**Background**

We rent automation kits to small assembly shops. The kits need a pneumatic parallel two-jaw gripper for small parts. Each customer fits new jaws, knocks the unit about and returns it dirty, so we service every unit between hires. We need 1,500 a year.

**Goals**

- Jaw opening changes by 10 mm in all, 5 mm each side.
- At 0.5 MPa each finger grips with 29 N closing and 38 N opening.
- 180 cycles a minute, with workpieces up to 0.3 kg.
- A fingertip withstands, one at a time, 120 N pushed toward the body, 70 N in the gripping direction and 80 N sideways.
- All seals can be replaced with hand tools, and the finger guide greased.
- Purchase price at most 160 euros.

**Constraints**

- At most 60 mm across the finger travel, 85 mm long and 28 mm thick, without customer jaws. At most 220 g.
- Filtered air up to 0.7 MPa from an outside 5/2 valve, through M5 fittings on either the upper broad face or one narrow side. 0 to 60 °C, indoors. An optional dust boot must be possible.
- Customer jaws have a slot for a finger 9 mm wide, 0/-0.04, and two M3 screws 8 mm apart, the outer one 3 mm from the fingertip.
- Our adapter for the lower broad face has two M4 screws 24 mm apart and two 3 mm dowels 16 mm apart, the dowels 10 mm nearer the fingertips.
- Our rear adapter has a 17 mm spigot, 1.2 mm long, and two M4 screws on opposite corners of a 26 x 14 mm rectangle.
- Our side adapter has two M4 screws 15 mm apart.
- Our magnet-operated position switches slide into 5 mm round grooves.

The designer's answer:

## What the fingers ask of the air

If each finger moves as far as the piston, the closing grip needs 2 x 29 = 58 N of piston thrust plus friction. Closing air acts on the rod side, so that stroke sets the bore.

- A 12 mm bore with a 6 mm rod gives (113 - 28) x 0.5 / 2 = 21 N a finger. Too weak.
- A 16 mm bore with an 8 mm rod gives (201 - 50) x 0.5 = 75 N, or 37.8 N a finger. Opening gives 100 N, or 50.3 N a finger.
- A 20 mm bore with the same 4.5 mm walls would be 29 mm thick, over the limit.

I take 16 mm. The drive must then deliver 77% of the thrust when closing. At 0.7 MPa, opening gives 141 N, or 70 N a finger; that is the strength case for the linkage.

## Turning one piston stroke into two finger strokes

| Option | Result |
|---|---|
| 45 degree wedge | With friction of 0.12 it passes (1 - 0.12)/(1 + 0.12) = 79%, so 29.7 N. Only 0.7 N a finger is left for the seals |
| Two bell cranks | Pivot friction acts at 1.5 mm radius against an 8 mm arm |

The cranks win. Both arms reach 8 mm and end in open slots that point at the pivot. The pins run on straight lines at right angles, so each finger moves exactly as far as the piston at every position. The stroke is 5.2 mm, for a margin over 5 mm. The levers swing 18 degrees either way.

The adapter's dowels stand 16 mm apart, so the pivots lie on the same two axes, drilled from the opposite face.

## Keeping long fingers from binding

The tip stands 25 mm ahead of the guide's rows, and the driving pin 9 mm behind them. On a plain slide 18 mm long, the end reactions are 34/18 = 1.9 times the grip. At 0.12 friction on two faces that costs at least 0.45 of the grip, and at most 37.8/1.45 = 26 N remains. The guide must roll.

Balls need close-fitting arched raceways, and so a wheel dressed to that profile. The price aim decides for 90 degree vees with flat flanks, ground with a straight-dressed wheel. Crossed rollers of 2 x 1.95 mm touch these along lines and carry load in every direction across the travel.

Each finger has two rows of seven, 10 mm apart. The 80 N side load makes 80 x 25 = 2,000 N mm, or 200 N a row. Three rollers at 45 degrees take 200/(3 x 0.71) = 94 N each from the moment alone. I estimate 2,600 MPa at the worst roller under the 0.7 MPa grip, against a limit near 3,500; this must be tested.

A row rolls at half the finger's speed. It needs 2.6 mm of the 2.8 mm left free at its outer end, so it has room to roll without skidding; creep of the uncaged rows must be tested.

## Thin sections in the linkage

At full swing a lever's pin carries 70/cos 18° = 74 N. The inner arms are halved to 1.4 mm so that both fit in the rod's fork. Their weakest prong section is 1.65 mm wide and 1.5 mm from the load: 74 x 1.5/(1.4 x 1.65²/6) = 175 MPa, before the slot end raises it. If one finger blocks and takes the whole thrust, this doubles. At 50 HRC the steel yields above 1,200 MPa, so 350 MPa leaves room for the slot end; wear by the pins isn't shown and needs an endurance run.

The finger's jaw is thinnest at the boot's neck, 6 x 7.98 mm. There, 70 N at 18 mm gives 26 MPa.

## Body, air and switches

A steel body of about 31 cm³ would weigh 240 g alone, so it is aluminium. A year's slices need about 40 m of bar, enough for a T-shaped extrusion. That saves milling 8 mm off each side behind the flange. The cylinder is bored straight into it, without a liner or a rod bush.

Each chamber has an M5 port on the upper broad face and one on the left side; the side pair is plugged. Drillings of 0.8 mm throttle the air. A ring magnet on the piston works the switches, whose grooves lie 2 mm outside the bore. The gripper has no cables of its own and takes two hoses.

## Materials and processes at 1,500 a year

| Piece | Material | Process |
|---|---|---|
| Body | aluminium 6063-T6 | extruded, sawn, milled, anodised |
| Rail, fingers | stainless 420, 54 HRC | milled, hardened, ground |
| Levers | 42CrMo4, 50 HRC | laser-cut, milled, hardened, ground |
| Knuckles | stainless 420, tempered bar | turned, milled, stem ground |
| Piston rod | stainless 303 | turned, forked, ground |
| Piston, rear cover | aluminium 6061-T6 | turned, anodised |
| Magnet cap | aluminium 6061-T6 | turned |
| End plates | stainless 304 | stamped, countersunk |
| Label | PET film | die cut |

Ground faces need run-out, so the raceways pass through the full length of rail and finger. One lever and one finger serve both sides. Pins, rollers, seals, magnet, circlip, screws, plugs and gaskets are bought. The seals are nitrile, which suits 0 to 60 °C.

## Building it, and opening it again

1. Press the dowel into the body and fit the rod seal. Assemble rod, cap, magnet and piston, and push them in from the rear.
2. Hook the levers on the rod pin and swing them into the slit. Fit the pivot pins and their set screws, then the cover and circlip.
3. Screw the inner end plates to the fingers and slide these into the rail. Press the knuckles in through the rail's windows, feed in rollers of the sizes that leave no play and screw on the outer end plates.
4. Lower the guide on to its dowel with the knuckle pins in the lever slots. Fit four screws from behind.
5. Fit the plugs, test, and apply the label.

For new seals, the guide comes off whole and the set screws come out. The drill points of each pivot hole and the dowel hole below it meet in an opening of about 1.1 mm as drawn, so a 1 mm drift can push the pivot pin out. Drilling 0.1 mm shallower would shut it out, so the dowel hole's drill must go deeper before release. The label covers the pins and is replaced each time. Grease goes on the open raceways.

## Check against the brief

| Target | Verdict |
|---|---|
| 10 mm travel | Not shown; 10.4 mm as drawn, but the bore's depth alone may be 0.2 mm short, all of a finger's margin, so the lengths that set the stroke need closer limits |
| 29 and 38 N | To be tested; 37.8 and 50.3 N before friction, and closing has little to spare |
| 180 cycles a minute | To be tested with the check valves in the hoses; mean piston speed is only 5.2 x 2 x 3 = 31 mm/s |
| 0.3 kg | To be tested with the grip; at 0.15 friction, 2 x 29 x 0.15 = 8.7 N holds 2.9 N |
| 120, 70 and 80 N at a fingertip | To be tested; stress in the jaw's neck is low, but base and guide are unproven |
| 60 x 85 x 28 mm | Met, 50.2 x 77 x 25.1 mm with fingers open |
| 220 g | Met, 180 to 190 g: body 83, rail 38, fingers 30, the rest about 33 |
| 0.7 MPa | Leak and proof test to be done |
| 0 to 60 °C | To be tested; nitrile seals and a matching grease suit it |
| Jaws, adapters, ports, switches | Fits met: fingers 8.98 mm wide, M3 8 mm apart and 3 mm from the tip; M4 24, 15 and 26 x 14 mm apart; dowel holes 16 mm apart, 10 mm ahead; register 17 x 1.5 mm; M5 ports; 5 mm grooves. Switching is to be tested |
| Dust boot | Neck and flange groove provided; to be tested with a boot |
| Seals and grease by hand tools | To be tried on the first units, with the dowel holes drilled deeper |
| 160 euros | Not costed, quotes are needed before release; served by flat raceways, the extrusion, shared levers and fingers, and bought pins |

Trade-offs I accept, but for the first, which stays open:

- The gripper alone loses its grip when the air is vented. A 0.3 kg part could then fall on a hand or foot, so each kit needs two pilot-operated check valves, one in each hose at the gripper, with a manual release for the trapped air; they aren't in the model yet, and the buyer has still to agree to them; this adds cost and may slow the stroke, and how long the seals keep the grip on so little air must be tested before release.
- There are no end cushions, so jaws over 20 g need outside speed controllers.
- Through bolts in the broad face cross the switch grooves and rule out the forward switch.
- The guide has no seals of its own.
- Knuckles are pressed in, so a worn guide is exchanged whole.
- Rollers must be sorted in steps of 0.001 mm for their preload. Each raceway flank may lie 0.002 mm off, so the room between two facing flanks varies by 0.004 mm either way, and the rollers are bought in nine sizes from 1.996 to 2.004 mm.

design.py (build123d, millimetres) builds the pieces and their assembly, and ends with product, the parts list, where each made piece names the folder of its shop programs. Its other words: bodies: what moves as one, the first standing still; joins: how the copies of a body hold; joints: a tree, each at 0 in the pose drawn; flexible: thin and springy; stops: copies that meet at the end of a range; loops: pins that close a linkage; order: each copy with the way it comes from, and how far; show: about six seconds of the product at work; stands: false if it is held, hung or bolted down; mounted: what a wall, door or bench holds; along: threaded on before the wire is fixed; yearly: how many are made in a year; spec: the ratings, loads, sizes and flows of such a product; drives: what moves each axis; tools: tool points with their payload; tolerances: datums, sizes and fits that matter, by piece. Part 1 of 2:

FILE: design.py
"""Double-acting parallel air gripper: 16 mm bore, crossed roller guide, two long fingers, 10 mm stroke.

The gripper's own axes: X along the finger travel, Y through the thickness, Z along the bore.
A station (..._AT) is a distance along the bore from the rear face.
"""
from math import atan2, cos, degrees, radians, sin, sqrt, tan

from build123d import *


TAP_DRILL = {1.6: 1.25, 2.5: 2.05, 3: 2.5, 4: 3.3, 5: 4.2}  # ISO metric coarse
PITCH = {1.6: 0.35, 2.5: 0.45, 3: 0.5, 4: 0.7, 5: 0.8}
EDGE, FINE_EDGE = 0.3, 0.2  # broken edges and lead-ins
REAM_STOCK, REAM_RUN_OUT = 0.2, 0.5  # a blind reamed hole is drilled so much smaller and deeper
# A blind thread is drawn to the tip of its bottoming tap (form E); the full thread ends 1.5 pitches sooner.

# Body: a slice of a T-shaped extrusion
BODY_W, BODY_T = 34, 25
FLANGE_W, FLANGE_AT, FRONT_AT = 50, 39, 48
FLANGE_ROOT_R = 0.5
FLANGE_BEVEL_W, FLANGE_BEVEL_H = 1, 2.4
SIDE_BEVEL_W, SIDE_BEVEL_ANGLE = 1, 30
SIDE_BEVEL_R, SIDE_BEVEL_END_AT = 1.2, 37.7  # the bevel runs out in a cone short of the flange
BOOT_AT, BOOT_R, BOOT_DEPTH = 41, 1.25, 0.5  # round groove, the seat of the optional dust boot

# Cylinder
BORE_D, BORE_END_AT = 16, 23
LEAD_AT, LEAD_D, LEAD_ANGLE = 3.2, 16.8, 20  # lead-in, wider than the fitted seals (16.5); it also seats the cover
REGISTER_D, REGISTER_DEPTH = 17, 1.5  # register for a shank adapter
RING_GROOVE_D, RING_GROOVE_W, RING_T = 17.8, 1.1, 1  # DIN 472 for a bore of 17
ROD_HOLE_D = 8
SEAL_MOUTH_D, SEAL_GROOVE_D, SEAL_GROOVE_AT, SEAL_GROOVE_W = 10, 11, 24, 2.6  # half-open seat of an 8 x 11 lip seal
SEAL_LEAD_D, SEAL_LEAD_ANGLE = 10.6, 30

# Air ports, M5 x 0.8: the rear pair opens the fingers, the forward pair closes them
PORT_M, OPEN_PORT_AT, CLOSE_PORT_AT = 5, 7.5, 19
TOP_PORT_X, SIDE_PORT_Y = 7.5, 6
SPOT_D, SPOT_DEPTH, TOP_PORT_MOUTH, SIDE_PORT_MOUTH = 8.6, 0.1, 5.7, 5.2
PORT_THREAD, PORT_DEPTH = 4.7, 5.9  # 3.5 of full thread, for ISO 16030 stud ends to 4 long on their gasket
# The airways are fixed throttles: with 20 g jaws and no speed controller the piston lands at 0.65 m/s or less
AIRWAY_D, TOP_AIRWAY_L, SIDE_AIRWAY_L = 0.8, 2.2, 5.2  # from the port's floor
AIRWAY_SHIFT, AIRWAY_STAGGER = 1.4, 0.8  # toward the bore's axis; the forward pair also apart along it

# Mounting holes, M4 x 0.7
MOUNT_M, MOUNT_MOUTH = 4, 4.3
THROUGH_D, THROUGH_X, THROUGH_AT = 3.4, 12, 25
THROUGH_THREAD = 7.1  # 6 of full thread, in the lower face
REAR_MOUNT_X, REAR_MOUNT_Y, REAR_THREAD, REAR_DEPTH = 13, 7, 8.1, 9.2  # 7 of full thread
SIDE_MOUNT_Y, SIDE_MOUNT_AT, SIDE_THREAD, SIDE_DEPTH = 7.5, 20, 7.1, 8.2  # 6 of full thread, in the right side

# Grooves for magnetic switches
SWITCH_D, SWITCH_X, SWITCH_DEPTH = 5, 12.5, 27.5
MOUTH_W, MOUTH_DEPTH, MOUTH_R, MOUTH_END_AT = 5, 2, 0.5, 29
THROAT_W, THROAT_DEPTH = 3.2, 3.5

# Linkage: two bell cranks with equal arms and radial slots, so each finger moves as far as the piston
PIVOT_D, PIVOT_X, PIVOT_AT, PIVOT_MOUTH = 3, 8, 35, 3.4
PIVOT_DEPTH, LOCATING_DEPTH = 20, 3  # the pin's stop, and the user's dowel holes in the lower face
PIVOT_PIN_L, PIN_D, PIN_L, PIN_SINK = 16, 3, 6, 0.2  # DIN 6325 pins; a pin's chamfer sinks so far past its reamed seat
PIN_SLIP_D, PIN_PRESS_D = 3.02, 2.99  # a cross pin slips through the first cheek and is pressed into the second
LEVER_REACH, STROKE = 8, 5.2  # pivot to knuckle pin along the bore, and piston stroke
LEVER_T, LEVER_LAP_T, LEVER_STEP = 2.9, 1.4, 4.2  # ground from 3 mm plate; the inner arms overlap
LEVER_ARM_W, LEVER_ARM_L, LEVER_HOLE_D, LEVER_ROOT_R, LEVER_TIP_R = 6, 9.8, 3.03, 1.6, 0.6
LEVER_HEEL_R = 4.4  # rests on the slit's floor until the pivot pin lifts it
LEVER_SLOT_W, LEVER_SLOT_FROM, LEVER_SLOT_TO, LEVER_FLARE = 3.04, 7.6, 8.6, 30  # the slot's straight part and lead-in
FORK_W = 3.2  # in rod and knuckles: a knuckle may stand 0.3 off the rod's plane
POCKET_L, POCKET_W, POCKET_AT = 31.5, 6.8, 39.5  # room for the knuckles
SLIT_L, SLIT_W, SLIT_AT = 28.5, 3.2, 30.2  # guides the levers
LOCK_M, LOCK_L, LOCK_Y = 3, 5, 6.5  # set screws on the pivot pins
LOCK_RELIEF_D, LOCK_RELIEF_DEPTH, LOCK_THREAD, LOCK_DEPTH = 3.2, 4, 11, 13.5

# Rail
RAIL_L, RAIL_SEAT_W, RAIL_PLAY, RAIL_AT, RAIL_T = 50, 20, 0.06, 46, 8
RAIL_W = RAIL_SEAT_W - RAIL_PLAY
FLOOR_T, CHANNEL_W = 3.7, 10.3
DATUM_Z, DATUM_W, DATUM_DEPTH = 4, 0.7, 0.3  # marks the reference side
WINDOW_L, WINDOW_W = 13, 6.8
BOLT_M, BOLT_L, BOLT_X, BOLT_Y = 2.5, 8, 20.5, 7.6  # ISO 4762, from behind
BOLT_HOLE_D, BOLT_SINK_D, BOLT_SINK_DEPTH, BOLT_THREAD, BOLT_DEPTH = 2.9, 5.3, 2.8, 4.6, 5.3
DOWEL_Y, DOWEL_SEAT_D, DOWEL_SEAT_DEPTH = -7.2, 2.98, 3.3  # one dowel centres the rail along its seat
DOWEL_HOLE_D, DOWEL_HOLE_DEPTH = 3.04, 2.8  # in the rail

# Guide: four rows of uncaged rollers in ground 90 degree vees, each roller at right angles to its neighbours.
ROLLER_D, ROLLER_L, ROLLER_EDGE_R = 2, 1.95, 0.3  # nearly as long as thick, so the idle flanks keep a roller square
ROLLER_COUNT, ROLLER_PITCH, ROLLER_GAP = 7, 2.15, 0.3  # the gap to the inner end plate, with the fingers open
ROLLER_PRELOAD = 0.001  # on the diameter; the rollers of each finger are picked in steps of 0.001
RACE_Y, RACE_AT = 5, 52
RACE_ROOT, RACE_RELIEF_W, RACE_MOUTH = 1.4, 0.5, 2.6  # relief in each root, from the row's middle, and the lead-in

# Fingers
TIP_AT = 77
JAW_T, JAW_SEAT_W, JAW_PLAY, JAW_ROOT_R = 7, 9, 0.02, 0.5
JAW_W = JAW_SEAT_W - JAW_PLAY  # the middle of 9, 0/-0.04, which the slot of the user's jaw takes
BASE_AT, BASE_FACE_AT, BASE_IN, BASE_OUT = 50.2, 56, 11, 7
NECK_AT, NECK_W, NECK_DEPTH, NECK_R = 59, 2.7, 0.5, 0.6  # seat of the optional dust boot
JAW_M, JAW_HOLES_AT, JAW_MOUTH_OUT, JAW_MOUTH_IN = 3, (66, 74), 4, 3.2  # M3 x 0.5 for the user's jaws
KNUCKLE_IN, KNUCKLE_HOLE_D = 6.7, 3.8
KEYWAY_PLAY, KEYWAY_DEPTH = 0.04, 0.7  # takes the knuckle's flats and holds its pin square within 0.7 degrees

# End plates
PLATE_T, PLATE_L, PLATE_FROM_AT, PLATE_TO_AT, PLATE_R = 0.8, 8.8, 50.5, 55.2, 0.4
EAR_W, EAR_TIP_Y, EAR_ROOT_R = 1.7, 5.45, 0.2
SCREW_Y, SCREW_AT, PLATE_SINK_D = 2.5, 52.8, 2.8
SCREW_M, SCREW_L, SCREW_HEAD_D, SCREW_HEAD_H = 1.6, 2.5, 2.4, 0.5  # JCIS 10-70, No. 0, type 1
PLATE_HOLE_D, SCREW_MOUTH, SCREW_THREAD, SCREW_DEPTH = 1.8, 1.8, 2.35, 2.9

# Knuckles
STEM_PROUD, STEM_FIT, STEM_ROOT_R = 0.1, 0.015, 0.2
KNUCKLE_D, KNUCKLE_FLATS, KNUCKLE_PIN_MOUTH = 7, 6, 3.4
KNUCKLE_NOSE, KNUCKLE_FORK = 3, 2.8  # nose and fork reach so far from the pin

# Piston group
PISTON_D, PISTON_T, PISTON_GROOVE_D, PISTON_GROOVE_W = 15.85, 5.2, 12, 2  # groove of a 16 x 12 pneumatic seal
HUB_D, HUB_L, PILOT_HOLE_D, PILOT_HOLE_L = 8.9, 3.2, 5, 1.5
CROWN_D, CROWN_L, PISTON_THREAD, PISTON_DEPTH = 6, 3, 9.3, 10.4  # the crown closes the rod's thread against the air
SPANNER_D, SPANNER_X, SPANNER_DEPTH = 1.8, 4.3, 1.4  # holes for a pin spanner, which also let air past the cover's nose
MAGNET_D, MAGNET_HOLE_D, MAGNET_T = 14, 9, 3
CAP_D, CAP_T, CAP_BOSS_D, CAP_BOSS_T = 14, 1.8, 12, 0.4
ROD_D, ROD_NOSE, ROD_FORK, ROD_LEAD, ROD_PIN_MOUTH = 7.97, 3, 4.7, 0.5, 4  # nose and fork reach so far from the pin
WAIST_D, WAIST_L = 7.6, 0.6  # keeps the edge of the fork's floor under the seal's lip as the rod goes in
PILOT_D, PILOT_L, ROD_RELIEF_D, ROD_RELIEF_W, ROD_M, ROD_TAIL = 4.97, 2.9, 3, 1.3, 4, 10

# Rear cover
COVER_RIM_D, COVER_RIM_T, COVER_D, COVER_T = 16.9, 0.4, 15.92, 4.4
COVER_GROOVE_D, COVER_GROOVE_W = 13.5, 1.85
COVER_NOSE_D, COVER_RECESS_D, COVER_RECESS_DEPTH = 10, 7.5, 3.4
COVER_RING = (13.2, 1.5)  # O-ring bore and cord

# Plugs and label
PLUG_D, PLUG_H, PLUG_R, PLUG_L, PLUG_SLOT_W, PLUG_SLOT_DEPTH = 7, 2.7, 0.7, 3.5, 0.7, 1.2  # the short stud end of ISO 16030
GASKET_D, GASKET_T, GASKET_SET = 8, 0.6, 0.5  # free and tightened
LABEL_L, LABEL_W, LABEL_T, LABEL_R = 18, 6, 0.1, 0.4

# Worked out, with the fingers open: they span 41.6, and 31.2 when closed
ROD_PIN_AT = PIVOT_AT + STROKE / 2
ROD_PIN_Z = ROD_PIN_AT - BORE_END_AT
SWING = degrees(atan2(STROKE / 2, PIVOT_X))
KNUCKLE_PIN_AT = PIVOT_AT + LEVER_REACH
TRAVEL = STROKE * LEVER_REACH / PIVOT_X
KNUCKLE_X = PIVOT_X + TRAVEL / 2
FINGER_X = KNUCKLE_X + KNUCKLE_IN
CAP_AT = BORE_END_AT - CAP_T
PISTON_AT = CAP_AT - HUB_L - PISTON_T
COVER_AT = REGISTER_DEPTH + RING_T
COVER_L = PISTON_AT - STROKE - COVER_AT
LEAD_SLOPE = tan(radians(LEAD_ANGLE))
COVER_GROOVE_Z = COVER_RIM_T + (COVER_RIM_D - COVER_D) / 2 / LEAD_SLOPE
ROD_L = ROD_PIN_Z + ROD_NOSE
WAIST_Z = ROD_PIN_Z - ROD_FORK
RACE_CONTACT = (ROLLER_D - ROLLER_PRELOAD) / 2
BASE_T = BASE_FACE_AT - BASE_AT
FINGER_L = TIP_AT - BASE_AT
KEYWAY_W = KNUCKLE_FLATS + KEYWAY_PLAY
KNUCKLE_AT = BASE_AT + KEYWAY_DEPTH
KNUCKLE_PIN_Z = KNUCKLE_PIN_AT - KNUCKLE_AT
KNUCKLE_L = KNUCKLE_NOSE - KNUCKLE_PIN_Z
STEM_D, STEM_L = KNUCKLE_HOLE_D + STEM_FIT, BASE_FACE_AT + STEM_PROUD - KNUCKLE_AT
SCREW_TOP = PLATE_T - (PLATE_SINK_D - SCREW_M) / 2 + SCREW_HEAD_H

# Hole patterns
TOP_PORTS = [(TOP_PORT_X, OPEN_PORT_AT), (-TOP_PORT_X, CLOSE_PORT_AT)]  # x, station
SIDE_PORTS = [(-SIDE_PORT_Y, OPEN_PORT_AT), (SIDE_PORT_Y, CLOSE_PORT_AT)]  # y, station
TOP_AIRWAYS = [(TOP_PORT_X - AIRWAY_SHIFT, OPEN_PORT_AT), (AIRWAY_SHIFT - TOP_PORT_X, CLOSE_PORT_AT + AIRWAY_STAGGER)]
SIDE_AIRWAYS = [(AIRWAY_SHIFT - SIDE_PORT_Y, OPEN_PORT_AT), (SIDE_PORT_Y - AIRWAY_SHIFT, CLOSE_PORT_AT - AIRWAY_STAGGER)]
REAR_MOUNTS = [(-REAR_MOUNT_X, REAR_MOUNT_Y), (REAR_MOUNT_X, -REAR_MOUNT_Y)]
BOLTS = [(i * BOLT_X, j * BOLT_Y) for i, j in ((1, 1), (-1, 1), (-1, -1), (1, -1))]
SIDES = (1, -1)
LEVER_ARMS = (90, 180)  # outer and inner arm, from the lever's X axis

RIGHT, LEFT, UP, DOWN, FORWARD, BACK = (1, 0, 0), (-1, 0, 0), (0, 1, 0), (0, -1, 0), (0, 0, 1), (0, 0, -1)


def turned(*profile):
    """A solid of revolution about Z through (radius, z) points."""
    with BuildPart() as solid:
        with BuildSketch(Plane.XZ) as section:
            Polygon(*profile, align=None)
        revolve(section.sketch, Axis.Z)
    return solid.part


def hole(d, depth, mouth=0, thread=None, point=118):
    """A drilled hole down from z = 0, with a 90 degree mouth and a thread (size, length) if given."""
    top = thread[0] if thread else d
    profile = [(0, 0), (mouth / 2, 0), (top / 2, (top - mouth) / 2)] if mouth else [(0, 0), (top / 2, 0)]
    if thread:
        profile += [(top / 2, -thread[1]), (d / 2, -thread[1])]
    return turned(*profile, (d / 2, -depth), (0, -depth - d / 2 / tan(radians(point / 2))))


def tapped(size, length, depth, mouth=0, point=118):
    return hole(TAP_DRILL[size], depth, mouth, (size, length), point)


def reamed(d, length, mouth=0):
    """A blind hole that is finished to d over its length."""
    return hole(round(d - REAM_STOCK, 1), length + REAM_RUN_OUT, mouth, (d, length))


def mouth(d):
    """A 90 degree countersink down from z = 0."""
    return turned((0, 0), (d / 2, 0), (0, -d / 2))


def on(normal, points):
    """Places on a face that looks along normal."""
    return Locations(*[Plane(origin=p, z_dir=normal).location for p in points])


def body_outline(rear=0, front=FRONT_AT):
    """The extrusion's section, as (x, station)."""
    half = [(BODY_W / 2, rear), (BODY_W / 2, FLANGE_AT), (FLANGE_W / 2, FLANGE_AT), (FLANGE_W / 2, front)]
    return half + [(-x, z) for x, z in reversed(half)]


def flange_outline():
    x, y = FLANGE_W / 2, BODY_T / 2
    half = [(x - FLANGE_BEVEL_W, -y), (x, FLANGE_BEVEL_H - y), (x, y - FLANGE_BEVEL_H), (x - FLANGE_BEVEL_W, y)]
    return half + [(-u, v) for u, v in reversed(half)]


def rear_outline():
    x, y, height = BODY_W / 2, BODY_T / 2, SIDE_BEVEL_W / tan(radians(SIDE_BEVEL_ANGLE))
    half = [(x - SIDE_BEVEL_W, -y), (x, height - y), (x, y - height), (x - SIDE_BEVEL_W, y)]
    return half + [(-u, v) for u, v in reversed(half)]


def side_bevel():
    """The bevel along an upper edge of the body's narrow part, about the axis of its run-out."""
    height = SIDE_BEVEL_R / tan(radians(SIDE_BEVEL_ANGLE))
    with BuildPart() as bevel:
        with BuildSketch():
            Polygon((-SIDE_BEVEL_R, 0), (0, -height), (SIDE_BEVEL_R, 0), align=None)
        extrude(amount=SIDE_BEVEL_END_AT)
        with on(UP, [(0, 0, SIDE_BEVEL_END_AT)]):
            add(turned((0, 0), (SIDE_BEVEL_R, 0), (0, -height)))
    return bevel.part


def switch_groove():
    """Mouth and throat of the right switch groove."""
    with BuildPart() as groove:
        with BuildSketch(Plane.YZ.offset(BODY_W / 2)):
            SlotOverall(2 * MOUTH_END_AT, MOUTH_W, rotation=90)
        extrude(amount=-MOUTH_DEPTH)
        fillet(groove.faces().sort_by(Axis.X)[0].edges(), MOUTH_R)
        with BuildSketch(Plane.YZ.offset(BODY_W / 2)):
            SlotOverall(2 * MOUTH_END_AT - MOUTH_W + THROAT_W, THROAT_W, rotation=90)
        extrude(amount=-THROAT_DEPTH)
        with BuildSketch(Plane.YZ.offset(BODY_W / 2)):
            SlotOverall(2 * (MOUTH_END_AT + FINE_EDGE), MOUTH_W + 2 * FINE_EDGE, rotation=90)
        extrude(amount=-FINE_EDGE, taper=45)
    return groove.part


def lead_in(wide, narrow, at, angle):
    """Both ends of a cone that narrows forward, as (diameter, station)."""
    return [(wide, at), (narrow, at + (wide - narrow) / 2 / tan(radians(angle)))]


def make_body():
    top, side = BODY_T / 2, BODY_W / 2
    with BuildPart() as body:
        with BuildSketch(Plane.XZ) as section:
            Polygon(*body_outline(), align=None)
            fillet([v for v in section.vertices() if abs(v.X) < side + 1 and v.Y > 1], FLANGE_ROOT_R)
        extrude(amount=top, both=True)

        # flange: bevelled corners, boot groove and the rail's seat
        with BuildSketch(Plane.XY.offset(FLANGE_AT)):
            Rectangle(FLANGE_W + 2, BODY_T + 2)
            Polygon(*flange_outline(), align=None, mode=Mode.SUBTRACT)
        extrude(amount=FRONT_AT - FLANGE_AT, mode=Mode.SUBTRACT)
        chamfer(body.faces().sort_by(Axis.Z)[-1].edges(), EDGE)
        corners = [Vector(x, y, BOOT_AT) for x, y in flange_outline()]
        for a, b in zip(corners, corners[1:] + corners[:1]):
            along = (b - a).normalized()
            with on(along, [(a + b) / 2 + along.cross(Vector(FORWARD)) * (BOOT_R - BOOT_DEPTH)]):
                Cylinder(BOOT_R, (b - a).length + 2 * BOOT_R, mode=Mode.SUBTRACT)
        with BuildSketch(Plane.XY.offset(RAIL_AT)):
            Rectangle(FLANGE_W, RAIL_SEAT_W)
        extrude(amount=FRONT_AT - RAIL_AT, mode=Mode.SUBTRACT)

        # bevels and switch grooves along the narrow part
        bevel_x = side - SIDE_BEVEL_W + SIDE_BEVEL_R
        with Locations(*[Location((i * bevel_x, j * top, 0), (0, 0, 90 - 90 * j)) for i in SIDES for j in SIDES]):
            add(side_bevel(), mode=Mode.SUBTRACT)
        chamfer(body.faces().sort_by(Axis.Z)[0].edges(), FINE_EDGE)
        with PolarLocations(0, 2):
            add(switch_groove(), mode=Mode.SUBTRACT)
        with on(BACK, [(i * SWITCH_X, 0, 0) for i in SIDES]):
            add(hole(SWITCH_D, SWITCH_DEPTH, point=140), mode=Mode.SUBTRACT)

        # cylinder: register, ring groove, bore, seal seat and rod guide
        steps = [(REGISTER_D + 2 * EDGE, 0), (REGISTER_D, EDGE), (REGISTER_D, REGISTER_DEPTH),
                 (RING_GROOVE_D, REGISTER_DEPTH), (RING_GROOVE_D, REGISTER_DEPTH + RING_GROOVE_W),
                 (REGISTER_D, REGISTER_DEPTH + RING_GROOVE_W), (REGISTER_D, LEAD_AT),
                 *lead_in(LEAD_D, BORE_D, LEAD_AT, LEAD_ANGLE), (BORE_D, BORE_END_AT),
                 *lead_in(SEAL_LEAD_D, SEAL_MOUTH_D, BORE_END_AT, SEAL_LEAD_ANGLE), (SEAL_MOUTH_D, SEAL_GROOVE_AT),
                 (SEAL_GROOVE_D, SEAL_GROOVE_AT), (SEAL_GROOVE_D, SEAL_GROOVE_AT + SEAL_GROOVE_W),
                 (ROD_HOLE_D, SEAL_GROOVE_AT + SEAL_GROOVE_W), (ROD_HOLE_D, RAIL_AT)]
        add(turned((0, 0), *[(d / 2, z) for d, z in steps], (0, RAIL_AT)), mode=Mode.SUBTRACT)

        # room for knuckles and levers
        for length, width, floor in ((POCKET_L, POCKET_W, POCKET_AT), (SLIT_L, SLIT_W, SLIT_AT)):
            with BuildSketch(Plane.XY.offset(floor)):
                SlotOverall(length, width)
            extrude(amount=RAIL_AT - floor, mode=Mode.SUBTRACT)
        with BuildSketch(Plane.XY.offset(POCKET_AT)):
            SlotOverall(SLIT_L + 2 * EDGE, SLIT_W + 2 * EDGE)
        extrude(amount=-EDGE, taper=45, mode=Mode.SUBTRACT)

        # air ports and their drillings into the bore
        with on(UP, [(x, top, z) for x, z in TOP_PORTS]):
            Hole(SPOT_D / 2, SPOT_DEPTH)
        with on(UP, [(x, top - SPOT_DEPTH, z) for x, z in TOP_PORTS]):
            add(tapped(PORT_M, PORT_THREAD, PORT_DEPTH, TOP_PORT_MOUTH, 180), mode=Mode.SUBTRACT)
        with on(UP, [(x, top - SPOT_DEPTH - PORT_DEPTH, z) for x, z in TOP_AIRWAYS]):
            add(hole(AIRWAY_D, TOP_AIRWAY_L), mode=Mode.SUBTRACT)
        with on(LEFT, [(-side, y, z) for y, z in SIDE_PORTS]):
            add(tapped(PORT_M, PORT_THREAD, PORT_DEPTH, SIDE_PORT_MOUTH, 180), mode=Mode.SUBTRACT)
        with on(LEFT, [(PORT_DEPTH - side, y, z) for y, z in SIDE_AIRWAYS]):
            add(hole(AIRWAY_D, SIDE_AIRWAY_L), mode=Mode.SUBTRACT)

        # mounting holes in the broad faces, the rear and the right side
        with on(DOWN, [(i * THROUGH_X, -top, THROUGH_AT) for i in SIDES]):
            add(hole(THROUGH_D, BODY_T, MOUNT_MOUTH, (MOUNT_M, THROUGH_THREAD)), mode=Mode.SUBTRACT)
        with on(UP, [(i * THROUGH_X, top, THROUGH_AT) for i in SIDES]):
            add(mouth(MOUNT_MOUTH), mode=Mode.SUBTRACT)
        with on(BACK, [(x, y, 0) for x, y in REAR_MOUNTS]):
            add(tapped(MOUNT_M, REAR_THREAD, REAR_DEPTH, MOUNT_MOUTH), mode=Mode.SUBTRACT)
        with on(RIGHT, [(side, j * SIDE_MOUNT_Y, SIDE_MOUNT_AT) for j in SIDES]):
            add(tapped(MOUNT_M, SIDE_THREAD, SIDE_DEPTH, MOUNT_MOUTH), mode=Mode.SUBTRACT)

        # pivot holes with their set screws, the user's dowel holes, and the rail's dowel and screws
        with on(UP, [(i * PIVOT_X, top, PIVOT_AT) for i in SIDES]):
            add(reamed(PIVOT_D, PIVOT_DEPTH, PIVOT_MOUTH), mode=Mode.SUBTRACT)
        with on(DOWN, [(i * PIVOT_X, -top, PIVOT_AT) for i in SIDES]):
            add(reamed(PIVOT_D, LOCATING_DEPTH, PIVOT_MOUTH), mode=Mode.SUBTRACT)
        with on(FORWARD, [(i * PIVOT_X, LOCK_Y, RAIL_AT) for i in SIDES]):
            add(tapped(LOCK_M, LOCK_THREAD, LOCK_DEPTH), mode=Mode.SUBTRACT)
            add(hole(LOCK_RELIEF_D, LOCK_RELIEF_DEPTH), mode=Mode.SUBTRACT)
        with on(FORWARD, [(0, DOWEL_Y, RAIL_AT)]):
            add(reamed(DOWEL_SEAT_D, DOWEL_SEAT_DEPTH, PIN_D + 2 * EDGE), mode=Mode.SUBTRACT)
        with on(BACK, [(x, y, FLANGE_AT) for x, y in BOLTS]):
            CounterBoreHole(BOLT_HOLE_D / 2, BOLT_SINK_D / 2, BOLT_SINK_DEPTH, RAIL_AT - FLANGE_AT)
    return body.part


def raceway():
    """The room of a row: two vees, mouth to mouth; their roots are relieved for the wheel and the rollers' edges."""
    with BuildSketch() as section:
        Rectangle(2 * RACE_CONTACT, 2 * RACE_CONTACT, rotation=45)
        Rectangle(2 * RACE_ROOT, RACE_RELIEF_W)
    return section.sketch


def make_rail():
    """z = 0 is the face that lies on the body."""
    race_z = RACE_AT - RAIL_AT
    with BuildPart() as rail:
        with BuildSketch(Plane.YZ):
            Rectangle(RAIL_W, RAIL_T, align=(Align.CENTER, Align.MIN))
            with Locations((0, FLOOR_T)):
                Rectangle(CHANNEL_W, RAIL_T, align=(Align.CENTER, Align.MIN), mode=Mode.SUBTRACT)
            with Locations(*[(j * RACE_Y, race_z) for j in SIDES]):
                add(raceway(), mode=Mode.SUBTRACT)
            with Locations((RAIL_W / 2, DATUM_Z)):
                Rectangle(2 * DATUM_DEPTH, DATUM_W, mode=Mode.SUBTRACT)
        extrude(amount=RAIL_L / 2, both=True)
        chamfer(rail.faces().sort_by(Axis.Z)[0].edges(), EDGE)
        chamfer(rail.edges().group_by(Axis.Z)[-1], FINE_EDGE)
        with BuildSketch():
            with GridLocations(2 * PIVOT_X, 0, 2, 1):
                SlotOverall(WINDOW_L, WINDOW_W)
        extrude(amount=FLOOR_T, mode=Mode.SUBTRACT)
        with on(BACK, [(x, y, 0) for x, y in BOLTS]):
            add(tapped(BOLT_M, BOLT_THREAD, BOLT_DEPTH, BOLT_M + EDGE), mode=Mode.SUBTRACT)
        with on(BACK, [(0, DOWEL_Y, 0)]):
            add(reamed(DOWEL_HOLE_D, DOWEL_HOLE_DEPTH, PIN_D + 2 * EDGE), mode=Mode.SUBTRACT)
    return rail.part


def open_slot(width, depth, reach):
    """A slot along X, down from z = 0, with a lead-in."""
    half = width / 2
    with BuildPart() as slot:
        with BuildSketch(Plane.YZ):
            Polygon((-half - EDGE, 0), (-half, -EDGE), (-half, -depth), (half, -depth), (half, -EDGE), (half + EDGE, 0), align=None)
        extrude(amount=reach, both=True)
    return slot.part


def make_finger():
    """The right finger; z = 0 is the back of its base, x = 0 the middle of its jaw."""
    neck_z = NECK_AT - BASE_AT
    with BuildPart() as finger:
        with BuildSketch(Plane.XZ) as side:
            Polygon((-BASE_IN, 0), (BASE_OUT, 0), (BASE_OUT, BASE_T), (JAW_T / 2, BASE_T), (JAW_T / 2, neck_z),
                    (-JAW_T / 2, neck_z), (-JAW_T / 2, BASE_T), (-BASE_IN, BASE_T), align=None)
            inner_end, *roots, outer_end = side.vertices().group_by(Axis.Y)[1].sort_by(Axis.X)
            fillet(roots, JAW_ROOT_R)
            chamfer([inner_end, outer_end], EDGE)
        extrude(amount=JAW_W / 2, both=True)
        with BuildSketch(Plane.XY.offset(neck_z)):
            RectangleRounded(JAW_T - 2 * NECK_DEPTH, JAW_W - 2 * NECK_DEPTH, NECK_R)
        extrude(amount=NECK_W)
        with BuildSketch(Plane.XY.offset(neck_z + NECK_W)) as jaw:
            Rectangle(JAW_T, JAW_W)
            chamfer(jaw.vertices(), FINE_EDGE)
        extrude(amount=FINGER_L - neck_z - NECK_W)
        chamfer(finger.faces().sort_by(Axis.Z)[-1].edges(), EDGE)

        with BuildSketch(Plane.YZ):
            with Locations(*[(j * RACE_Y, RACE_AT - BASE_AT) for j in SIDES]):
                add(raceway())
        extrude(amount=BASE_IN, both=True, mode=Mode.SUBTRACT)
        with on(RIGHT, [(BASE_OUT, j * RACE_Y, RACE_AT - BASE_AT) for j in SIDES]):
            add(mouth(RACE_MOUTH), mode=Mode.SUBTRACT)
        with Locations(Rot(180, 0, 0)):
            add(open_slot(KEYWAY_W, KEYWAY_DEPTH, BASE_IN), mode=Mode.SUBTRACT)

        with on(RIGHT, [(JAW_T / 2, 0, at - BASE_AT) for at in JAW_HOLES_AT]):
            add(hole(JAW_M, JAW_T, JAW_MOUTH_OUT), mode=Mode.SUBTRACT)
        with on(LEFT, [(-JAW_T / 2, 0, at - BASE_AT) for at in JAW_HOLES_AT]):
            add(mouth(JAW_MOUTH_IN), mode=Mode.SUBTRACT)
        with on(BACK, [(-KNUCKLE_IN, 0, KEYWAY_DEPTH)]):
            add(hole(KNUCKLE_HOLE_D, BASE_T, KNUCKLE_HOLE_D + 2 * EDGE), mode=Mode.SUBTRACT)
        for normal, x in ((RIGHT, BASE_OUT), (LEFT, -BASE_IN)):
            with on(normal, [(x, j * SCREW_Y, SCREW_AT - BASE_AT) for j in SIDES]):
                add(tapped(SCREW_M, SCREW_THREAD, SCREW_DEPTH, SCREW_MOUTH), mode=Mode.SUBTRACT)
    return finger.part


def plate_outline():
    """Corners of an end plate as (x, y, radius), about the middle between its screws."""
    back, front, ear = PLATE_FROM_AT - SCREW_AT, PLATE_TO_AT - SCREW_AT, RACE_AT - SCREW_AT
    ear_r = EAR_W / 2 - 0.05
    half = [(PLATE_L / 2, back, PLATE_R), (PLATE_L / 2, ear - EAR_W / 2, EAR_ROOT_R), (EAR_TIP_Y, ear - EAR_W / 2, ear_r),
            (EAR_TIP_Y, ear + EAR_W / 2, ear_r), (PLATE_L / 2, ear + EAR_W / 2, EAR_ROOT_R), (PLATE_L / 2, front, PLATE_R)]
    return half + [(-x, y, r) for x, y, r in reversed(half)]


def make_end_plate():
    with BuildPart() as plate:
        with BuildSketch() as outline:
            Polygon(*[(x, y) for x, y, _ in plate_outline()], align=None)
            for x, y, r in plate_outline():
                fillet(outline.vertices().sort_by_distance((x, y, 0))[0], r)
        extrude(amount=PLATE_T)
        with Locations(*[(j * SCREW_Y, 0, PLATE_T) for j in SIDES]):
            CounterSinkHole(PLATE_HOLE_D / 2, PLATE_SINK_D / 2, counter_sink_angle=90)
    return plate.part


def lever_outline():
    """The bell crank without its slots: pivot at the origin, outer arm along +Y, inner arm along -X, heel toward -Y."""
    r, tip = LEVER_ARM_W / 2, LEVER_ARM_L
    heel = sqrt(LEVER_HEEL_R ** 2 - r ** 2)
    corners = [(r, -heel, LEVER_ROOT_R), (r, tip, LEVER_TIP_R), (-r, tip, LEVER_TIP_R), (-r, r, LEVER_ROOT_R),
               (-tip, r, LEVER_TIP_R), (-tip, -r, LEVER_TIP_R), (-heel, -r, LEVER_ROOT_R)]
    with BuildSketch() as outline:
        with BuildLine():
            Polyline(*[(x, y) for x, y, _ in corners])
            ThreePointArc((-heel, -r), (0, -LEVER_HEEL_R), (r, -heel))
        make_face()
        for x, y, radius in corners:
            fillet(outline.vertices().sort_by_distance((x, y, 0))[0], radius)
    return outline.sketch


def lever_slot(stock=0):
    """An open slot along +X with a flared mouth; stock narrows its straight part."""
    slope = tan(radians(LEVER_FLARE))
    wide = LEVER_SLOT_W / 2 + (LEVER_ARM_L - LEVER_SLOT_TO) * slope
    half, flare = LEVER_SLOT_W / 2 - stock, LEVER_SLOT_TO - stock / slope
    with BuildSketch() as slot:
        Polygon((LEVER_SLOT_FROM, -half), (flare, -half), (LEVER_ARM_L, -wide), (LEVER_ARM_L, wide), (flare, half), (LEVER_SLOT_FROM, half), align=None)
        with Locations((LEVER_SLOT_FROM, 0)):
            Circle(half)
    return slot.sketch


def make_lever():
    with BuildPart() as lever:
        with BuildSketch():
            add(lever_outline())
            for angle in LEVER_ARMS:
                add(lever_slot(), rotation=angle, mode=Mode.SUBTRACT)
            Circle(LEVER_HOLE_D / 2, mode=Mode.SUBTRACT)
        extrude(amount=LEVER_T)
        with Locations((-LEVER_STEP, 0, LEVER_LAP_T)):
            Box(LEVER_ARM_L, 2 * LEVER_ARM_L, LEVER_T, align=(Align.MAX, Align.CENTER, Align.MIN), mode=Mode.SUBTRACT)
        for normal, z in ((FORWARD, LEVER_T), (BACK, 0)):
            with on(normal, [(0, 0, z)]):
                add(mouth(LEVER_HOLE_D + 2 * EDGE), mode=Mode.SUBTRACT)
    return lever.part


def pin_hole(across, mouth_d):
    """Through both cheeks of a fork, down from z = 0: a slip fit in the first, a light press fit in the second."""
    return hole(PIN_PRESS_D, across, mouth_d, (PIN_SLIP_D, across / 2))


def make_knuckle():
    """z = 0 is the shoulder that bears in the finger's keyway."""
    head, stem = KNUCKLE_D / 2, STEM_D / 2
    with BuildPart() as knuckle:
        add(turned((0, -KNUCKLE_L), (head - EDGE, -KNUCKLE_L), (head, EDGE - KNUCKLE_L), (head, 0), (stem, 0),
                   (stem, STEM_L - EDGE), (stem - EDGE, STEM_L), (0, STEM_L)))
        fillet(knuckle.edges().filter_by(GeomType.CIRCLE).filter_by_position(Axis.Z, 0, 0).sort_by(SortBy.RADIUS)[0], STEM_ROOT_R)

        # flats, fork and pin hole
        Box(2 * KNUCKLE_D, KNUCKLE_FLATS, 4 * KNUCKLE_L, mode=Mode.INTERSECT)
        with Locations(Location((0, 0, -KNUCKLE_L), (180, 0, 0))):
            add(open_slot(FORK_W, KNUCKLE_NOSE + KNUCKLE_FORK, KNUCKLE_D), mode=Mode.SUBTRACT)
        with on(UP, [(0, KNUCKLE_FLATS / 2, KNUCKLE_PIN_Z)]):
            add(pin_hole(KNUCKLE_FLATS, KNUCKLE_PIN_MOUTH), mode=Mode.SUBTRACT)
    return knuckle.part


def rod_waist(d=ROD_D):
    """The waist and its ramps in a shank of diameter d, as (diameter, z)."""
    half, ramp = WAIST_L / 2, (d - WAIST_D) / 2 / LEAD_SLOPE
    return [(d, WAIST_Z - half - ramp), (WAIST_D, WAIST_Z - half), (WAIST_D, WAIST_Z + half), (d, WAIST_Z + half + ramp)]


def make_piston_rod():
    """z = 0 is the shoulder that clamps the cap."""
    r, pilot, relief, thread = ROD_D / 2, PILOT_D / 2, ROD_RELIEF_D / 2, ROD_M / 2
    with BuildPart() as rod:
        add(turned((0, -ROD_TAIL), (relief, -ROD_TAIL), (thread, thread - relief - ROD_TAIL), (thread, -PILOT_L - ROD_RELIEF_W),
                   (relief, -PILOT_L - ROD_RELIEF_W), (relief, -PILOT_L), (pilot - EDGE, -PILOT_L), (pilot, EDGE - PILOT_L),
                   (pilot, 0), (r, 0), *[(d / 2, z) for d, z in rod_waist()], (r, ROD_L - ROD_LEAD / LEAD_SLOPE), (r - ROD_LEAD, ROD_L), (0, ROD_L)))
        with Locations((0, 0, ROD_L)):
            add(open_slot(FORK_W, ROD_NOSE + ROD_FORK, ROD_D), mode=Mode.SUBTRACT)
        with on(UP, [(0, r, ROD_PIN_Z)]):
            add(pin_hole(ROD_D, ROD_PIN_MOUTH), mode=Mode.SUBTRACT)
        with on(DOWN, [(0, -r, ROD_PIN_Z)]):
            add(mouth(ROD_PIN_MOUTH), mode=Mode.SUBTRACT)
    return rod.part


def make_piston():
    """z = 0 is the face that meets the cover."""
    r, groove, hub, pilot, crown = PISTON_D / 2, PISTON_GROOVE_D / 2, HUB_D / 2, PILOT_HOLE_D / 2, CROWN_D / 2
    land, end = (PISTON_T - PISTON_GROOVE_W) / 2, PISTON_T + HUB_L
    with BuildPart() as piston:
        add(turned((0, -CROWN_L), (crown - EDGE, -CROWN_L), (crown, EDGE - CROWN_L), (crown, 0), (r - EDGE, 0), (r, EDGE),
                   (r, land), (groove, land), (groove, PISTON_T - land), (r, PISTON_T - land),
                   (r, PISTON_T - EDGE), (r - EDGE, PISTON_T), (hub, PISTON_T), (hub, end - EDGE), (hub - EDGE, end),
                   (pilot + EDGE, end), (pilot, end - EDGE), (pilot, end - PILOT_HOLE_L), (0, end - PILOT_HOLE_L)))
        with Locations((0, 0, end)):
            add(tapped(ROD_M, PISTON_THREAD, PISTON_DEPTH, point=180), mode=Mode.SUBTRACT)
        with on(BACK, [(i * SPANNER_X, 0, 0) for i in SIDES]):
            add(hole(SPANNER_D, SPANNER_DEPTH), mode=Mode.SUBTRACT)
    return piston.part


def make_magnet_cap():
    r, boss, pilot = CAP_D / 2, CAP_BOSS_D / 2, PILOT_HOLE_D / 2
    with BuildPart() as cap:
        add(turned((pilot, 0), (r, 0), (r, CAP_T - CAP_BOSS_T), (boss + CAP_BOSS_T, CAP_T - CAP_BOSS_T), (boss, CAP_T),
                   (pilot + EDGE, CAP_T), (pilot, CAP_T - EDGE)))
    return cap.part


def make_rear_cover():
    rim, r, groove, nose = COVER_RIM_D / 2, COVER_D / 2, COVER_GROOVE_D / 2, COVER_NOSE_D / 2
    with BuildPart() as cover:
        add(turned((0, 0), (rim, 0), (rim, COVER_RIM_T), (r, COVER_GROOVE_Z), (groove, COVER_GROOVE_Z),
                   (groove, COVER_GROOVE_Z + COVER_GROOVE_W), (r, COVER_GROOVE_Z + COVER_GROOVE_W), (r, COVER_T - EDGE),
                   (r - EDGE, COVER_T), (nose, COVER_T), (nose, COVER_L - EDGE), (nose - EDGE, COVER_L), (0, COVER_L)))
        with Locations((0, 0, COVER_L)):
            Hole(COVER_RECESS_D / 2, COVER_RECESS_DEPTH)
    return cover.part


def make_label():
    """Blank type label; it covers most of the upper mouths of the pivot holes."""
    with BuildPart() as label:
        with BuildSketch():
            RectangleRounded(LABEL_L, LABEL_W, LABEL_R)
        extrude(amount=LABEL_T)
    return label.part


# Bought parts


def make_magnet():
    with BuildPart() as magnet:
        with BuildSketch():
            Circle(MAGNET_D / 2)
            Circle(MAGNET_HOLE_D / 2, mode=Mode.SUBTRACT)
        extrude(amount=MAGNET_T)
    return magnet.part


def make_o_ring(bore, cord):
    with BuildPart() as ring:
        Torus((bore + cord) / 2, cord / 2)
    return ring.part


def make_piston_seal(foot_d=1.6, bead_d=0.9, squeeze=0.11):
    """Two-lobed section, drawn free: a broad foot in the groove, a narrow bead on the bore."""
    with BuildPart() as seal:
        with BuildSketch(Plane.XZ):
            with Locations(((PISTON_GROOVE_D + foot_d) / 2 - squeeze, 0)):
                Circle(foot_d / 2)
            with Locations(((BORE_D - bead_d) / 2 + squeeze, 0)):
                Circle(bead_d / 2)
        revolve(axis=Axis.Z)
    return seal.part


def make_rod_seal(height=2.2, heel=0.8, lip=0.15):
    """U-section lip seal, drawn free, lips at z = 0."""
    inner, outer = ROD_HOLE_D / 2, SEAL_GROOVE_D / 2
    with BuildPart() as seal:
        add(turned((inner - lip, 0.3), (inner + 0.1, 0), (inner + 0.25, 0), (inner + 0.5, height - heel), (outer - 0.5, height - heel),
                   (outer - 0.25, 0), (outer - 0.1, 0), (outer + lip, 0.3), (outer - 0.05, height), (inner + 0.05, height)))
    return seal.part


def make_retaining_ring(back=2, gap=4, lug_d=3.8, eye_d=1.7, spread=66):
    """DIN 472, as it lies in its groove."""
    r = RING_GROOVE_D / 2
    with BuildPart() as ring:
        with BuildSketch():
            Circle(r)
            with Locations((0, back / 5)):
                Circle(r - back * 4 / 5, mode=Mode.SUBTRACT)
            with PolarLocations(r - back, 2, 90 - spread / 2, spread, endpoint=True):
                Circle(lug_d / 2)
                Circle(eye_d / 2, mode=Mode.SUBTRACT)
            Rectangle(gap, r, align=(Align.CENTER, Align.MIN), mode=Mode.SUBTRACT)
        extrude(amount=RING_T)
    return ring.part


def make_pin(d, length):
    with BuildPart() as pin:
        Cylinder(d / 2, length)
        chamfer(pin.edges().filter_by(GeomType.CIRCLE), d / 10)
    return pin.part


def make_roller():
    with BuildPart() as roller:
        Cylinder(ROLLER_D / 2, ROLLER_L)
        fillet(roller.edges().filter_by(GeomType.CIRCLE), ROLLER_EDGE_R)
    return roller.part


def make_rail_screw(head_d=4.5, key=2):
    r = BOLT_M / 2
    with BuildPart() as screw:
        add(turned((0, -BOLT_L), (r - EDGE, -BOLT_L), (r, EDGE - BOLT_L), (r, 0), (head_d / 2, 0), (head_d / 2, BOLT_M - 0.25),
                   (head_d / 2 - 0.2, BOLT_M), (0, BOLT_M)))
        with BuildSketch(Plane.XY.offset(BOLT_M)):
            RegularPolygon(key / 2, 6, major_radius=False)
        extrude(amount=-1.4, mode=Mode.SUBTRACT)
    return screw.part


def make_set_screw(key=1.5):
    r = LOCK_M / 2
    with BuildPart() as screw:
        add(turned((0, -LOCK_L), (r - 0.35, -LOCK_L), (r, 0.35 - LOCK_L), (r, 0), (0, 0)))
        with BuildSketch():
            RegularPolygon(key / 2, 6, major_radius=False)
        extrude(amount=-2, mode=Mode.SUBTRACT)
    return screw.part


def make_plate_screw(recess_d=1.6, recess_depth=0.7, wing=0.35):
    """Countersunk, with a cross recess; z = 0 is the top of its head."""
    r, head = SCREW_M / 2, SCREW_HEAD_D / 2
    with BuildPart() as screw:
        add(turned((0, -SCREW_L), (r - 0.2, -SCREW_L), (r, 0.2 - SCREW_L), (r, -SCREW_HEAD_H),
                   (head, head - r - SCREW_HEAD_H), (head, 0), (0, 0)))
        for plane in (Plane.XZ, Plane.YZ):
            with BuildSketch(plane):
                Polygon((-recess_d / 2, 0), (-wing, -recess_depth), (wing, -recess_depth), (recess_d / 2, 0), align=None)
            extrude(amount=wing / 2, both=True, mode=Mode.SUBTRACT)
    return screw.part


def make_plug():
    r = PORT_M / 2
    with BuildPart() as plug:
        add(turned((0, -PLUG_L), (r - 0.5, -PLUG_L), (r, 0.5 - PLUG_L), (r, 0), (PLUG_D / 2, 0), (PLUG_D / 2, PLUG_H), (0, PLUG_H)))
        fillet(plug.faces().sort_by(Axis.Z)[-1].edges(), PLUG_R)
        with Locations((0, 0, PLUG_H)):
            Box(2 * PLUG_D, PLUG_SLOT_W, 2 * PLUG_SLOT_DEPTH, mode=Mode.SUBTRACT)
    return plug.part


def make_gasket():
    with BuildPart() as gasket:
        with BuildSketch():
            Circle(GASKET_D / 2)
            Circle(PORT_M / 2, mode=Mode.SUBTRACT)
        extrude(amount=GASKET_T)
    return gasket.part


# Placing: the gripper lies on its lower broad face, fingers toward -y
LYING = Location((0, 0, BODY_T / 2), (90, 0, 0))


def place(x=0, y=0, station=0, z_dir=FORWARD, x_dir=RIGHT, side=1):
    """A place in the gripper's axes; side -1 turns it half round the bore."""
    return LYING * Rot(0, 0, 90 - 90 * side) * Plane((x, y, station), x_dir, z_dir).location


def point(x=0, y=0, station=0):
    return [x, -station, BODY_T / 2 + y]

PLATE_PLACES = [place(FINGER_X + x, 0, SCREW_AT, normal, along, side)
                for side in SIDES for x, normal, along in ((-BASE_IN, LEFT, DOWN), (BASE_OUT, RIGHT, UP))]
# A row rolls at half its finger's speed, so it moves 2.6 toward the outer end plate in closing; 2.8 is free there
ROW = [FINGER_X - BASE_IN + ROLLER_GAP + ROLLER_D / 2 + k * ROLLER_PITCH for k in range(ROLLER_COUNT)]
# A finger's two rows mirror each other, and their end rollers bear on its front flanks
ROLLER_PLACES = [place(x, j * RACE_Y, RACE_AT, (0, j * (-1) ** k, 1), side=side) for side in SIDES for j in SIDES for k, x in enumerate(ROW)]
PIVOT_PIN_Y = BODY_T / 2 - PIVOT_DEPTH - PIN_SINK + PIVOT_PIN_L / 2
DOWEL_AT = RAIL_AT - DOWEL_SEAT_DEPTH - PIN_SINK + PIN_L / 2
PLUG_TURNS = (88, 38)  # where the slots come to stand when tight

if __name__ == "__main__":
    finger, lever, knuckle, plate, roller = make_finger(), make_lever(), make_knuckle(), make_end_plate(), make_roller()
    cross_pin, dowel, pivot_pin = make_pin(PIN_D, PIN_L), make_pin(PIN_D, PIN_L), make_pin(PIVOT_D, PIVOT_PIN_L)
    plate_screw, rail_screw, set_screw = make_plate_screw(), make_rail_screw(), make_set_screw()
    plug, gasket = make_plug(), make_gasket()
    assembly = Compound(children=[
        place() * make_body(),  # Body-1
        place(station=SEAL_GROOVE_AT + 0.4) * make_rod_seal(),  # Rod seal-1
        place(station=BORE_END_AT) * make_piston_rod(),  # Piston rod-1
        place(0, 0, ROD_PIN_AT, UP) * cross_pin,  # Cross pin-1
        place(station=CAP_AT) * make_magnet_cap(),  # Magnet cap-1
        place(station=PISTON_AT + PISTON_T) * make_magnet(),  # Magnet-1
        place(station=PISTON_AT) * make_piston(),  # Piston-1
        place(station=PISTON_AT + PISTON_T / 2) * make_piston_seal(),  # Piston seal-1
        place(station=COVER_AT) * make_rear_cover(),  # Rear cover-1
        place(station=COVER_AT + COVER_GROOVE_Z + COVER_GROOVE_W / 2) * make_o_ring(*COVER_RING),  # Cover O-ring-1
        place(station=REGISTER_DEPTH) * make_retaining_ring(),  # Retaining ring-1
        *[place(PIVOT_X, LEVER_T / 2, PIVOT_AT, DOWN, side=side) * Rot(0, 0, -SWING) * lever for side in SIDES],  # Lever
        *[place(side * PIVOT_X, PIVOT_PIN_Y, PIVOT_AT, UP) * pivot_pin for side in SIDES],  # Pivot pin
        *[place(side * PIVOT_X, LOCK_Y, PIVOT_AT + PIVOT_D / 2 + LOCK_L) * set_screw for side in SIDES],  # Set screw
        place(0, DOWEL_Y, DOWEL_AT) * dowel,  # Dowel pin-1
        place(station=RAIL_AT) * make_rail(),  # Rail-1
        *[place(x, y, FLANGE_AT + BOLT_SINK_DEPTH, BACK) * rail_screw for x, y in BOLTS],  # Rail screw
        *[place(FINGER_X, 0, BASE_AT, side=side) * finger for side in SIDES],  # Finger
        *[place(side * KNUCKLE_X, 0, KNUCKLE_AT) * knuckle for side in SIDES],  # Knuckle
        *[place(KNUCKLE_X, 0, KNUCKLE_PIN_AT, UP, side=side) * cross_pin for side in SIDES],  # Cross pin
        *[at * roller for at in ROLLER_PLACES],  # Roller
        *[at * plate for at in PLATE_PLACES],  # End plate
        *[at * Location((j * SCREW_Y, 0, SCREW_TOP), (0, 0, 20 + 20 * j)) * plate_screw for at in PLATE_PLACES for j in SIDES],  # Plate screw
        *[place(-BODY_W / 2 + (GASKET_T - GASKET_SET) / 2, y, z, LEFT, FORWARD) * gasket for y, z in SIDE_PORTS],  # Gasket
        *[place(-BODY_W / 2 - GASKET_SET, y, z, LEFT, FORWARD) * Rot(0, 0, -turn) * plug for (y, z), turn in zip(SIDE_PORTS, PLUG_TURNS)],  # Port plug
        place(0, BODY_T / 2, PIVOT_AT, UP) * make_label(),  # Label-1
    ])


def copies(name, first, count):
    return [f"{name}-{n}" for n in range(first, first + count)]


def thread(male, size, start, end):
    return {"male": male, "d": size, "pitch": PITCH[size], "from": start, "to": end}


def rollers(n):
    return copies("Roller", 2 * ROLLER_COUNT * (n - 1) + 1, 2 * ROLLER_COUNT)


def finger_body(n):
    return [f"Finger-{n}", f"Knuckle-{n}", f"Cross pin-{n + 1}", *copies("End plate", 2 * n - 1, 2),
            *copies("Plate screw", 4 * n - 3, 4), *rollers(n)]


def finger_steps(n, side):
    """The finger slides in from the rail's end and takes its knuckle through the window, on an anvil, while the rail still hangs free.
    The rollers follow into greased raceways, a pair at a time, each pair crossed to the last."""
    out, inward = [side, 0, 0], [-side, 0, 0]
    return [
        {"group": f"slider {n}", "steps": [
            {"put": [f"Finger-{n}"]},
            {"put": [f"End plate-{2 * n - 1}"], "from": inward, "travel": 5},
            {"put": copies("Plate screw", 4 * n - 3, 2), "from": inward, "travel": 6}]},
        {"put": [f"@slider {n}"], "from": out, "travel": 25},
        {"group": f"knuckle {n}", "steps": [
            {"put": [f"Knuckle-{n}"]},
            {"put": [f"Cross pin-{n + 1}"], "from": [0, 0, 1], "travel": 10}]},  # down to the anvil, flush with both flats
        {"put": [f"@knuckle {n}"], "from": [0, 1, 0], "travel": 15},
        *[{"put": rollers(n)[k::ROLLER_COUNT], "from": out, "travel": 22} for k in range(ROLLER_COUNT)],
        {"put": [f"End plate-{2 * n}"], "from": out, "travel": 5},
        {"put": copies("Plate screw", 4 * n - 1, 2), "from": out, "travel": 6},
    ]


def lever_step(n, side, turn=60):
    """The lever is hooked on the rod's pin at a slant and swung down into the slit."""
    slant = radians(turn - SWING)
    return {"put": [f"Lever-{n}"], "turn": {"at": point(station=ROD_PIN_AT), "axis": [0, 0, -side], "angle": turn},
            "path": [[4 * side * cos(slant), -4 * sin(slant), 0], [0, -16, 0]]}


def race_limits(z, wall):
    """All four ground flanks, at a roller's middle; their place holds over the whole length, so it also bounds taper."""
    reach = RACE_CONTACT / sqrt(2)
    return [{"at": [0, j * (RACE_Y + wall * reach), z + k * reach], "place": 0.004, "ra": 0.2} for j in SIDES for k in SIDES]


def fork_limits(z):
    """Both cheeks, and the pin's seat in the lower one."""
    return [*[{"at": [0, j * FORK_W / 2, z + PIN_D * 2 / 3], "place": 0.03} for j in SIDES],
            {"at": [0, -FORK_W / 2 - 0.5, z], "size": [0, 0.008], "position": 0.02}]


HANDS = (("right", 1, 1), ("left", 2, -1))
CLOSING_N, OPENING_N = 75, 100  # the piston's thrust at 0.5 MPa
GRIPS = ((29, CLOSING_N), (38, OPENING_N))  # at each finger, after friction; without it 37.8 and 50.3 N
product = {
    "name": "Pneumatic parallel two-jaw gripper, 16 mm bore",
    "yearly": 1500,
    "pieces": {
        "Body": {"folder": "body", "material": "aluminium 6063-T6", "finish": "anodised aluminium"},
        "Rail": {"folder": "rail", "material": "stainless steel 420", "finish": "steel"},
        "Finger": {"folder": "finger", "material": "stainless steel 420", "finish": "steel"},
        "End plate": {"folder": "end_plate", "material": "stainless steel 304", "finish": "stainless steel"},
        "Knuckle": {"folder": "knuckle", "material": "stainless steel 420", "finish": "steel"},  # bar as sold, quenched and tempered to 600 MPa yield
        "Lever": {"folder": "lever", "material": "alloy steel 42CrMo4", "finish": "blackened steel"},
        "Piston rod": {"folder": "piston_rod", "material": "stainless steel 303", "finish": "stainless steel",
                       "threads": [thread(True, ROD_M, [0, 0, -PILOT_L - ROD_RELIEF_W], [0, 0, -ROD_TAIL])]},
        "Piston": {"folder": "piston", "material": "aluminium 6061-T6", "finish": "anodised aluminium",
                   "threads": [thread(False, ROD_M, [0, 0, PISTON_T + HUB_L - PILOT_HOLE_L], [0, 0, PISTON_T + HUB_L - PISTON_THREAD])]},
        "Magnet cap": {"folder": "magnet_cap", "material": "aluminium 6061-T6", "finish": "aluminium"},
        "Rear cover": {"folder": "rear_cover", "material": "aluminium 6061-T6", "finish": "anodised aluminium"},
        "Label": {"folder": "label", "material": "PET", "finish": "#c4c7c7 plastic"},
        "Magnet": {"bought": "ring magnet 14 x 9 x 3, bonded NdFeB, magnetised axially", "material": "magnet", "finish": "dark grey plastic", "grams": 1.6},
        "Piston seal": {"bought": "low-friction double-acting pneumatic piston seal 16 x 12 x 1.6, NBR", "material": "rubber NBR", "finish": "black rubber", "grams": 0.13},
        "Cover O-ring": {"bought": "ORING 13.2x1.5", "material": "rubber NBR"},
        "Rod seal": {"bought": "pneumatic U-cup rod seal 8 x 11 x 2.2, NBR", "material": "rubber NBR", "finish": "black rubber", "grams": 0.1},
        "Retaining ring": {"bought": "DIN 472 internal circlip 17 x 1", "material": "spring steel", "finish": "blackened steel", "grams": 0.7, "flexible": True},
        "Pivot pin": {"bought": "DIN 6325 hardened dowel pin 3 x 16", "material": "bearing steel 100Cr6", "finish": "steel", "grams": 0.88},
        "Cross pin": {"bought": "DIN 6325 hardened dowel pin 3 x 6", "material": "bearing steel 100Cr6", "finish": "steel", "grams": 0.32},
        "Dowel pin": {"bought": "DIN 6325 hardened dowel pin 3 x 6", "material": "bearing steel 100Cr6", "finish": "steel", "grams": 0.32},
        "Roller": {"bought": "hardened cylindrical roller 2 x 1.95 for crossed roller guides, crowned, sorted by gauge in nine sizes from 1.996 to 2.004", "material": "bearing steel 100Cr6", "finish": "steel", "grams": 0.046},
        "Set screw": {"bought": "ISO4026 M3x5"},  # with thread lock
        "Rail screw": {"bought": "ISO4762 M2.5x8", "material": "stainless steel 304", "finish": "stainless steel"},  # with thread lock, 0.5 N m
        "Plate screw": {"bought": "JCIS 10-70 No. 0 type 1 cross-recessed countersunk screw M1.6 x 2.5, with thread lock", "material": "stainless steel 304", "finish": "stainless steel",
                        "grams": 0.04, "threads": [thread(True, SCREW_M, [0, 0, -SCREW_HEAD_H], [0, 0, -SCREW_L])]},
        "Port plug": {"bought": "slotted port plug M5 x 3.5, stud end to ISO 16030", "material": "stainless steel 303", "finish": "stainless steel", "grams": 1.3,
                      "threads": [thread(True, PORT_M, [0, 0, 0], [0, 0, -PLUG_L])]},
        "Gasket": {"bought": "M5 port gasket 5 x 8 x 0.6, NBR on steel", "material": "rubber NBR", "finish": "black rubber", "grams": 0.07},
    },
    "bodies": {
        "frame": ["Body-1", "Rail-1"],
        "piston": ["Piston rod-1", "Cross pin-1", "Magnet cap-1", "Magnet-1", "Piston-1", "Piston seal-1"],
        **{f"{hand} lever": [f"Lever-{n}"] for hand, n, _ in HANDS},
        **{f"{hand} finger": finger_body(n) for hand, n, _ in HANDS},
    },
    "joins": [
        ["Cross pin-1", "Piston rod-1", "press"],
        ["Dowel pin-1", "Body-1", "press"],
        *[[f"Cross pin-{n + 1}", f"Knuckle-{n}", "press"] for _, n, _ in HANDS],
        *[[f"Knuckle-{n}", f"Finger-{n}", "press"] for _, n, _ in HANDS],
        ["Piston-1", "Piston rod-1", "glue"],  # thread lock on thread and pilot, tightened to 0.8 N m
        ["Label-1", "Body-1", "glue"],
    ],
    "joints": [
        {"name": "piston", "type": "slide", "on": "frame", "moves": "piston", "at": point(station=SLIT_AT), "axis": [0, 1, 0], "range": [0, STROKE]},
        *[{"name": f"{hand} lever", "type": "hinge", "on": "frame", "moves": f"{hand} lever", "at": point(side * PIVOT_X, 0, PIVOT_AT),
           "axis": [0, 0, -side], "range": [0, 2 * SWING]} for hand, _, side in HANDS],
        *[{"name": f"{hand} finger", "type": "slide", "on": "frame", "moves": f"{hand} finger", "at": point(side * FINGER_X, 0, RACE_AT),
           "axis": [-side, 0, 0], "range": [0, TRAVEL]} for hand, _, side in HANDS],
    ],
    "loops": [
        *[{"between": [f"{hand} lever", "piston"], "type": "slot", "at": point(station=ROD_PIN_AT), "axis": [0, 0, 1],
           "along": [-side * cos(radians(SWING)), -sin(radians(SWING)), 0]} for hand, _, side in HANDS],
        *[{"between": [f"{hand} lever", f"{hand} finger"], "type": "slot", "at": point(side * KNUCKLE_X, 0, KNUCKLE_PIN_AT), "axis": [0, 0, 1],
           "along": [side * sin(radians(SWING)), -cos(radians(SWING)), 0]} for hand, _, side in HANDS],
    ],
    "stops": [
        {"joint": "piston", "at": 0, "between": ["Magnet cap-1", "Body-1"]},
        {"joint": "piston", "at": STROKE, "between": ["Piston-1", "Rear cover-1"]},
    ],
    # Air from an outside 5/2 valve. The speed is that of 180 cycles a minute, set by meter-out controllers, which jaws over 20 g need.
    # There is no cable, board or brake, so without the check valves in the kit's hoses the grip is lost when the air is vented.
    # The rating is the closing stroke's, on the rod side: 75 N at 0.5 MPa and 105 N at 0.7 MPa. Opening gives 100 and 140 N.
    "drives": [{"joint": "piston", "by": ["Body-1", "Piston-1"], "rated": CLOSING_N, "peak": 105, "speed": 45, "brake": False}],
    "tools": [{"on": "Finger-1", "at": point(FINGER_X - JAW_T / 2, 0, sum(JAW_HOLES_AT) / 2), "payload_kg": 0.3}],
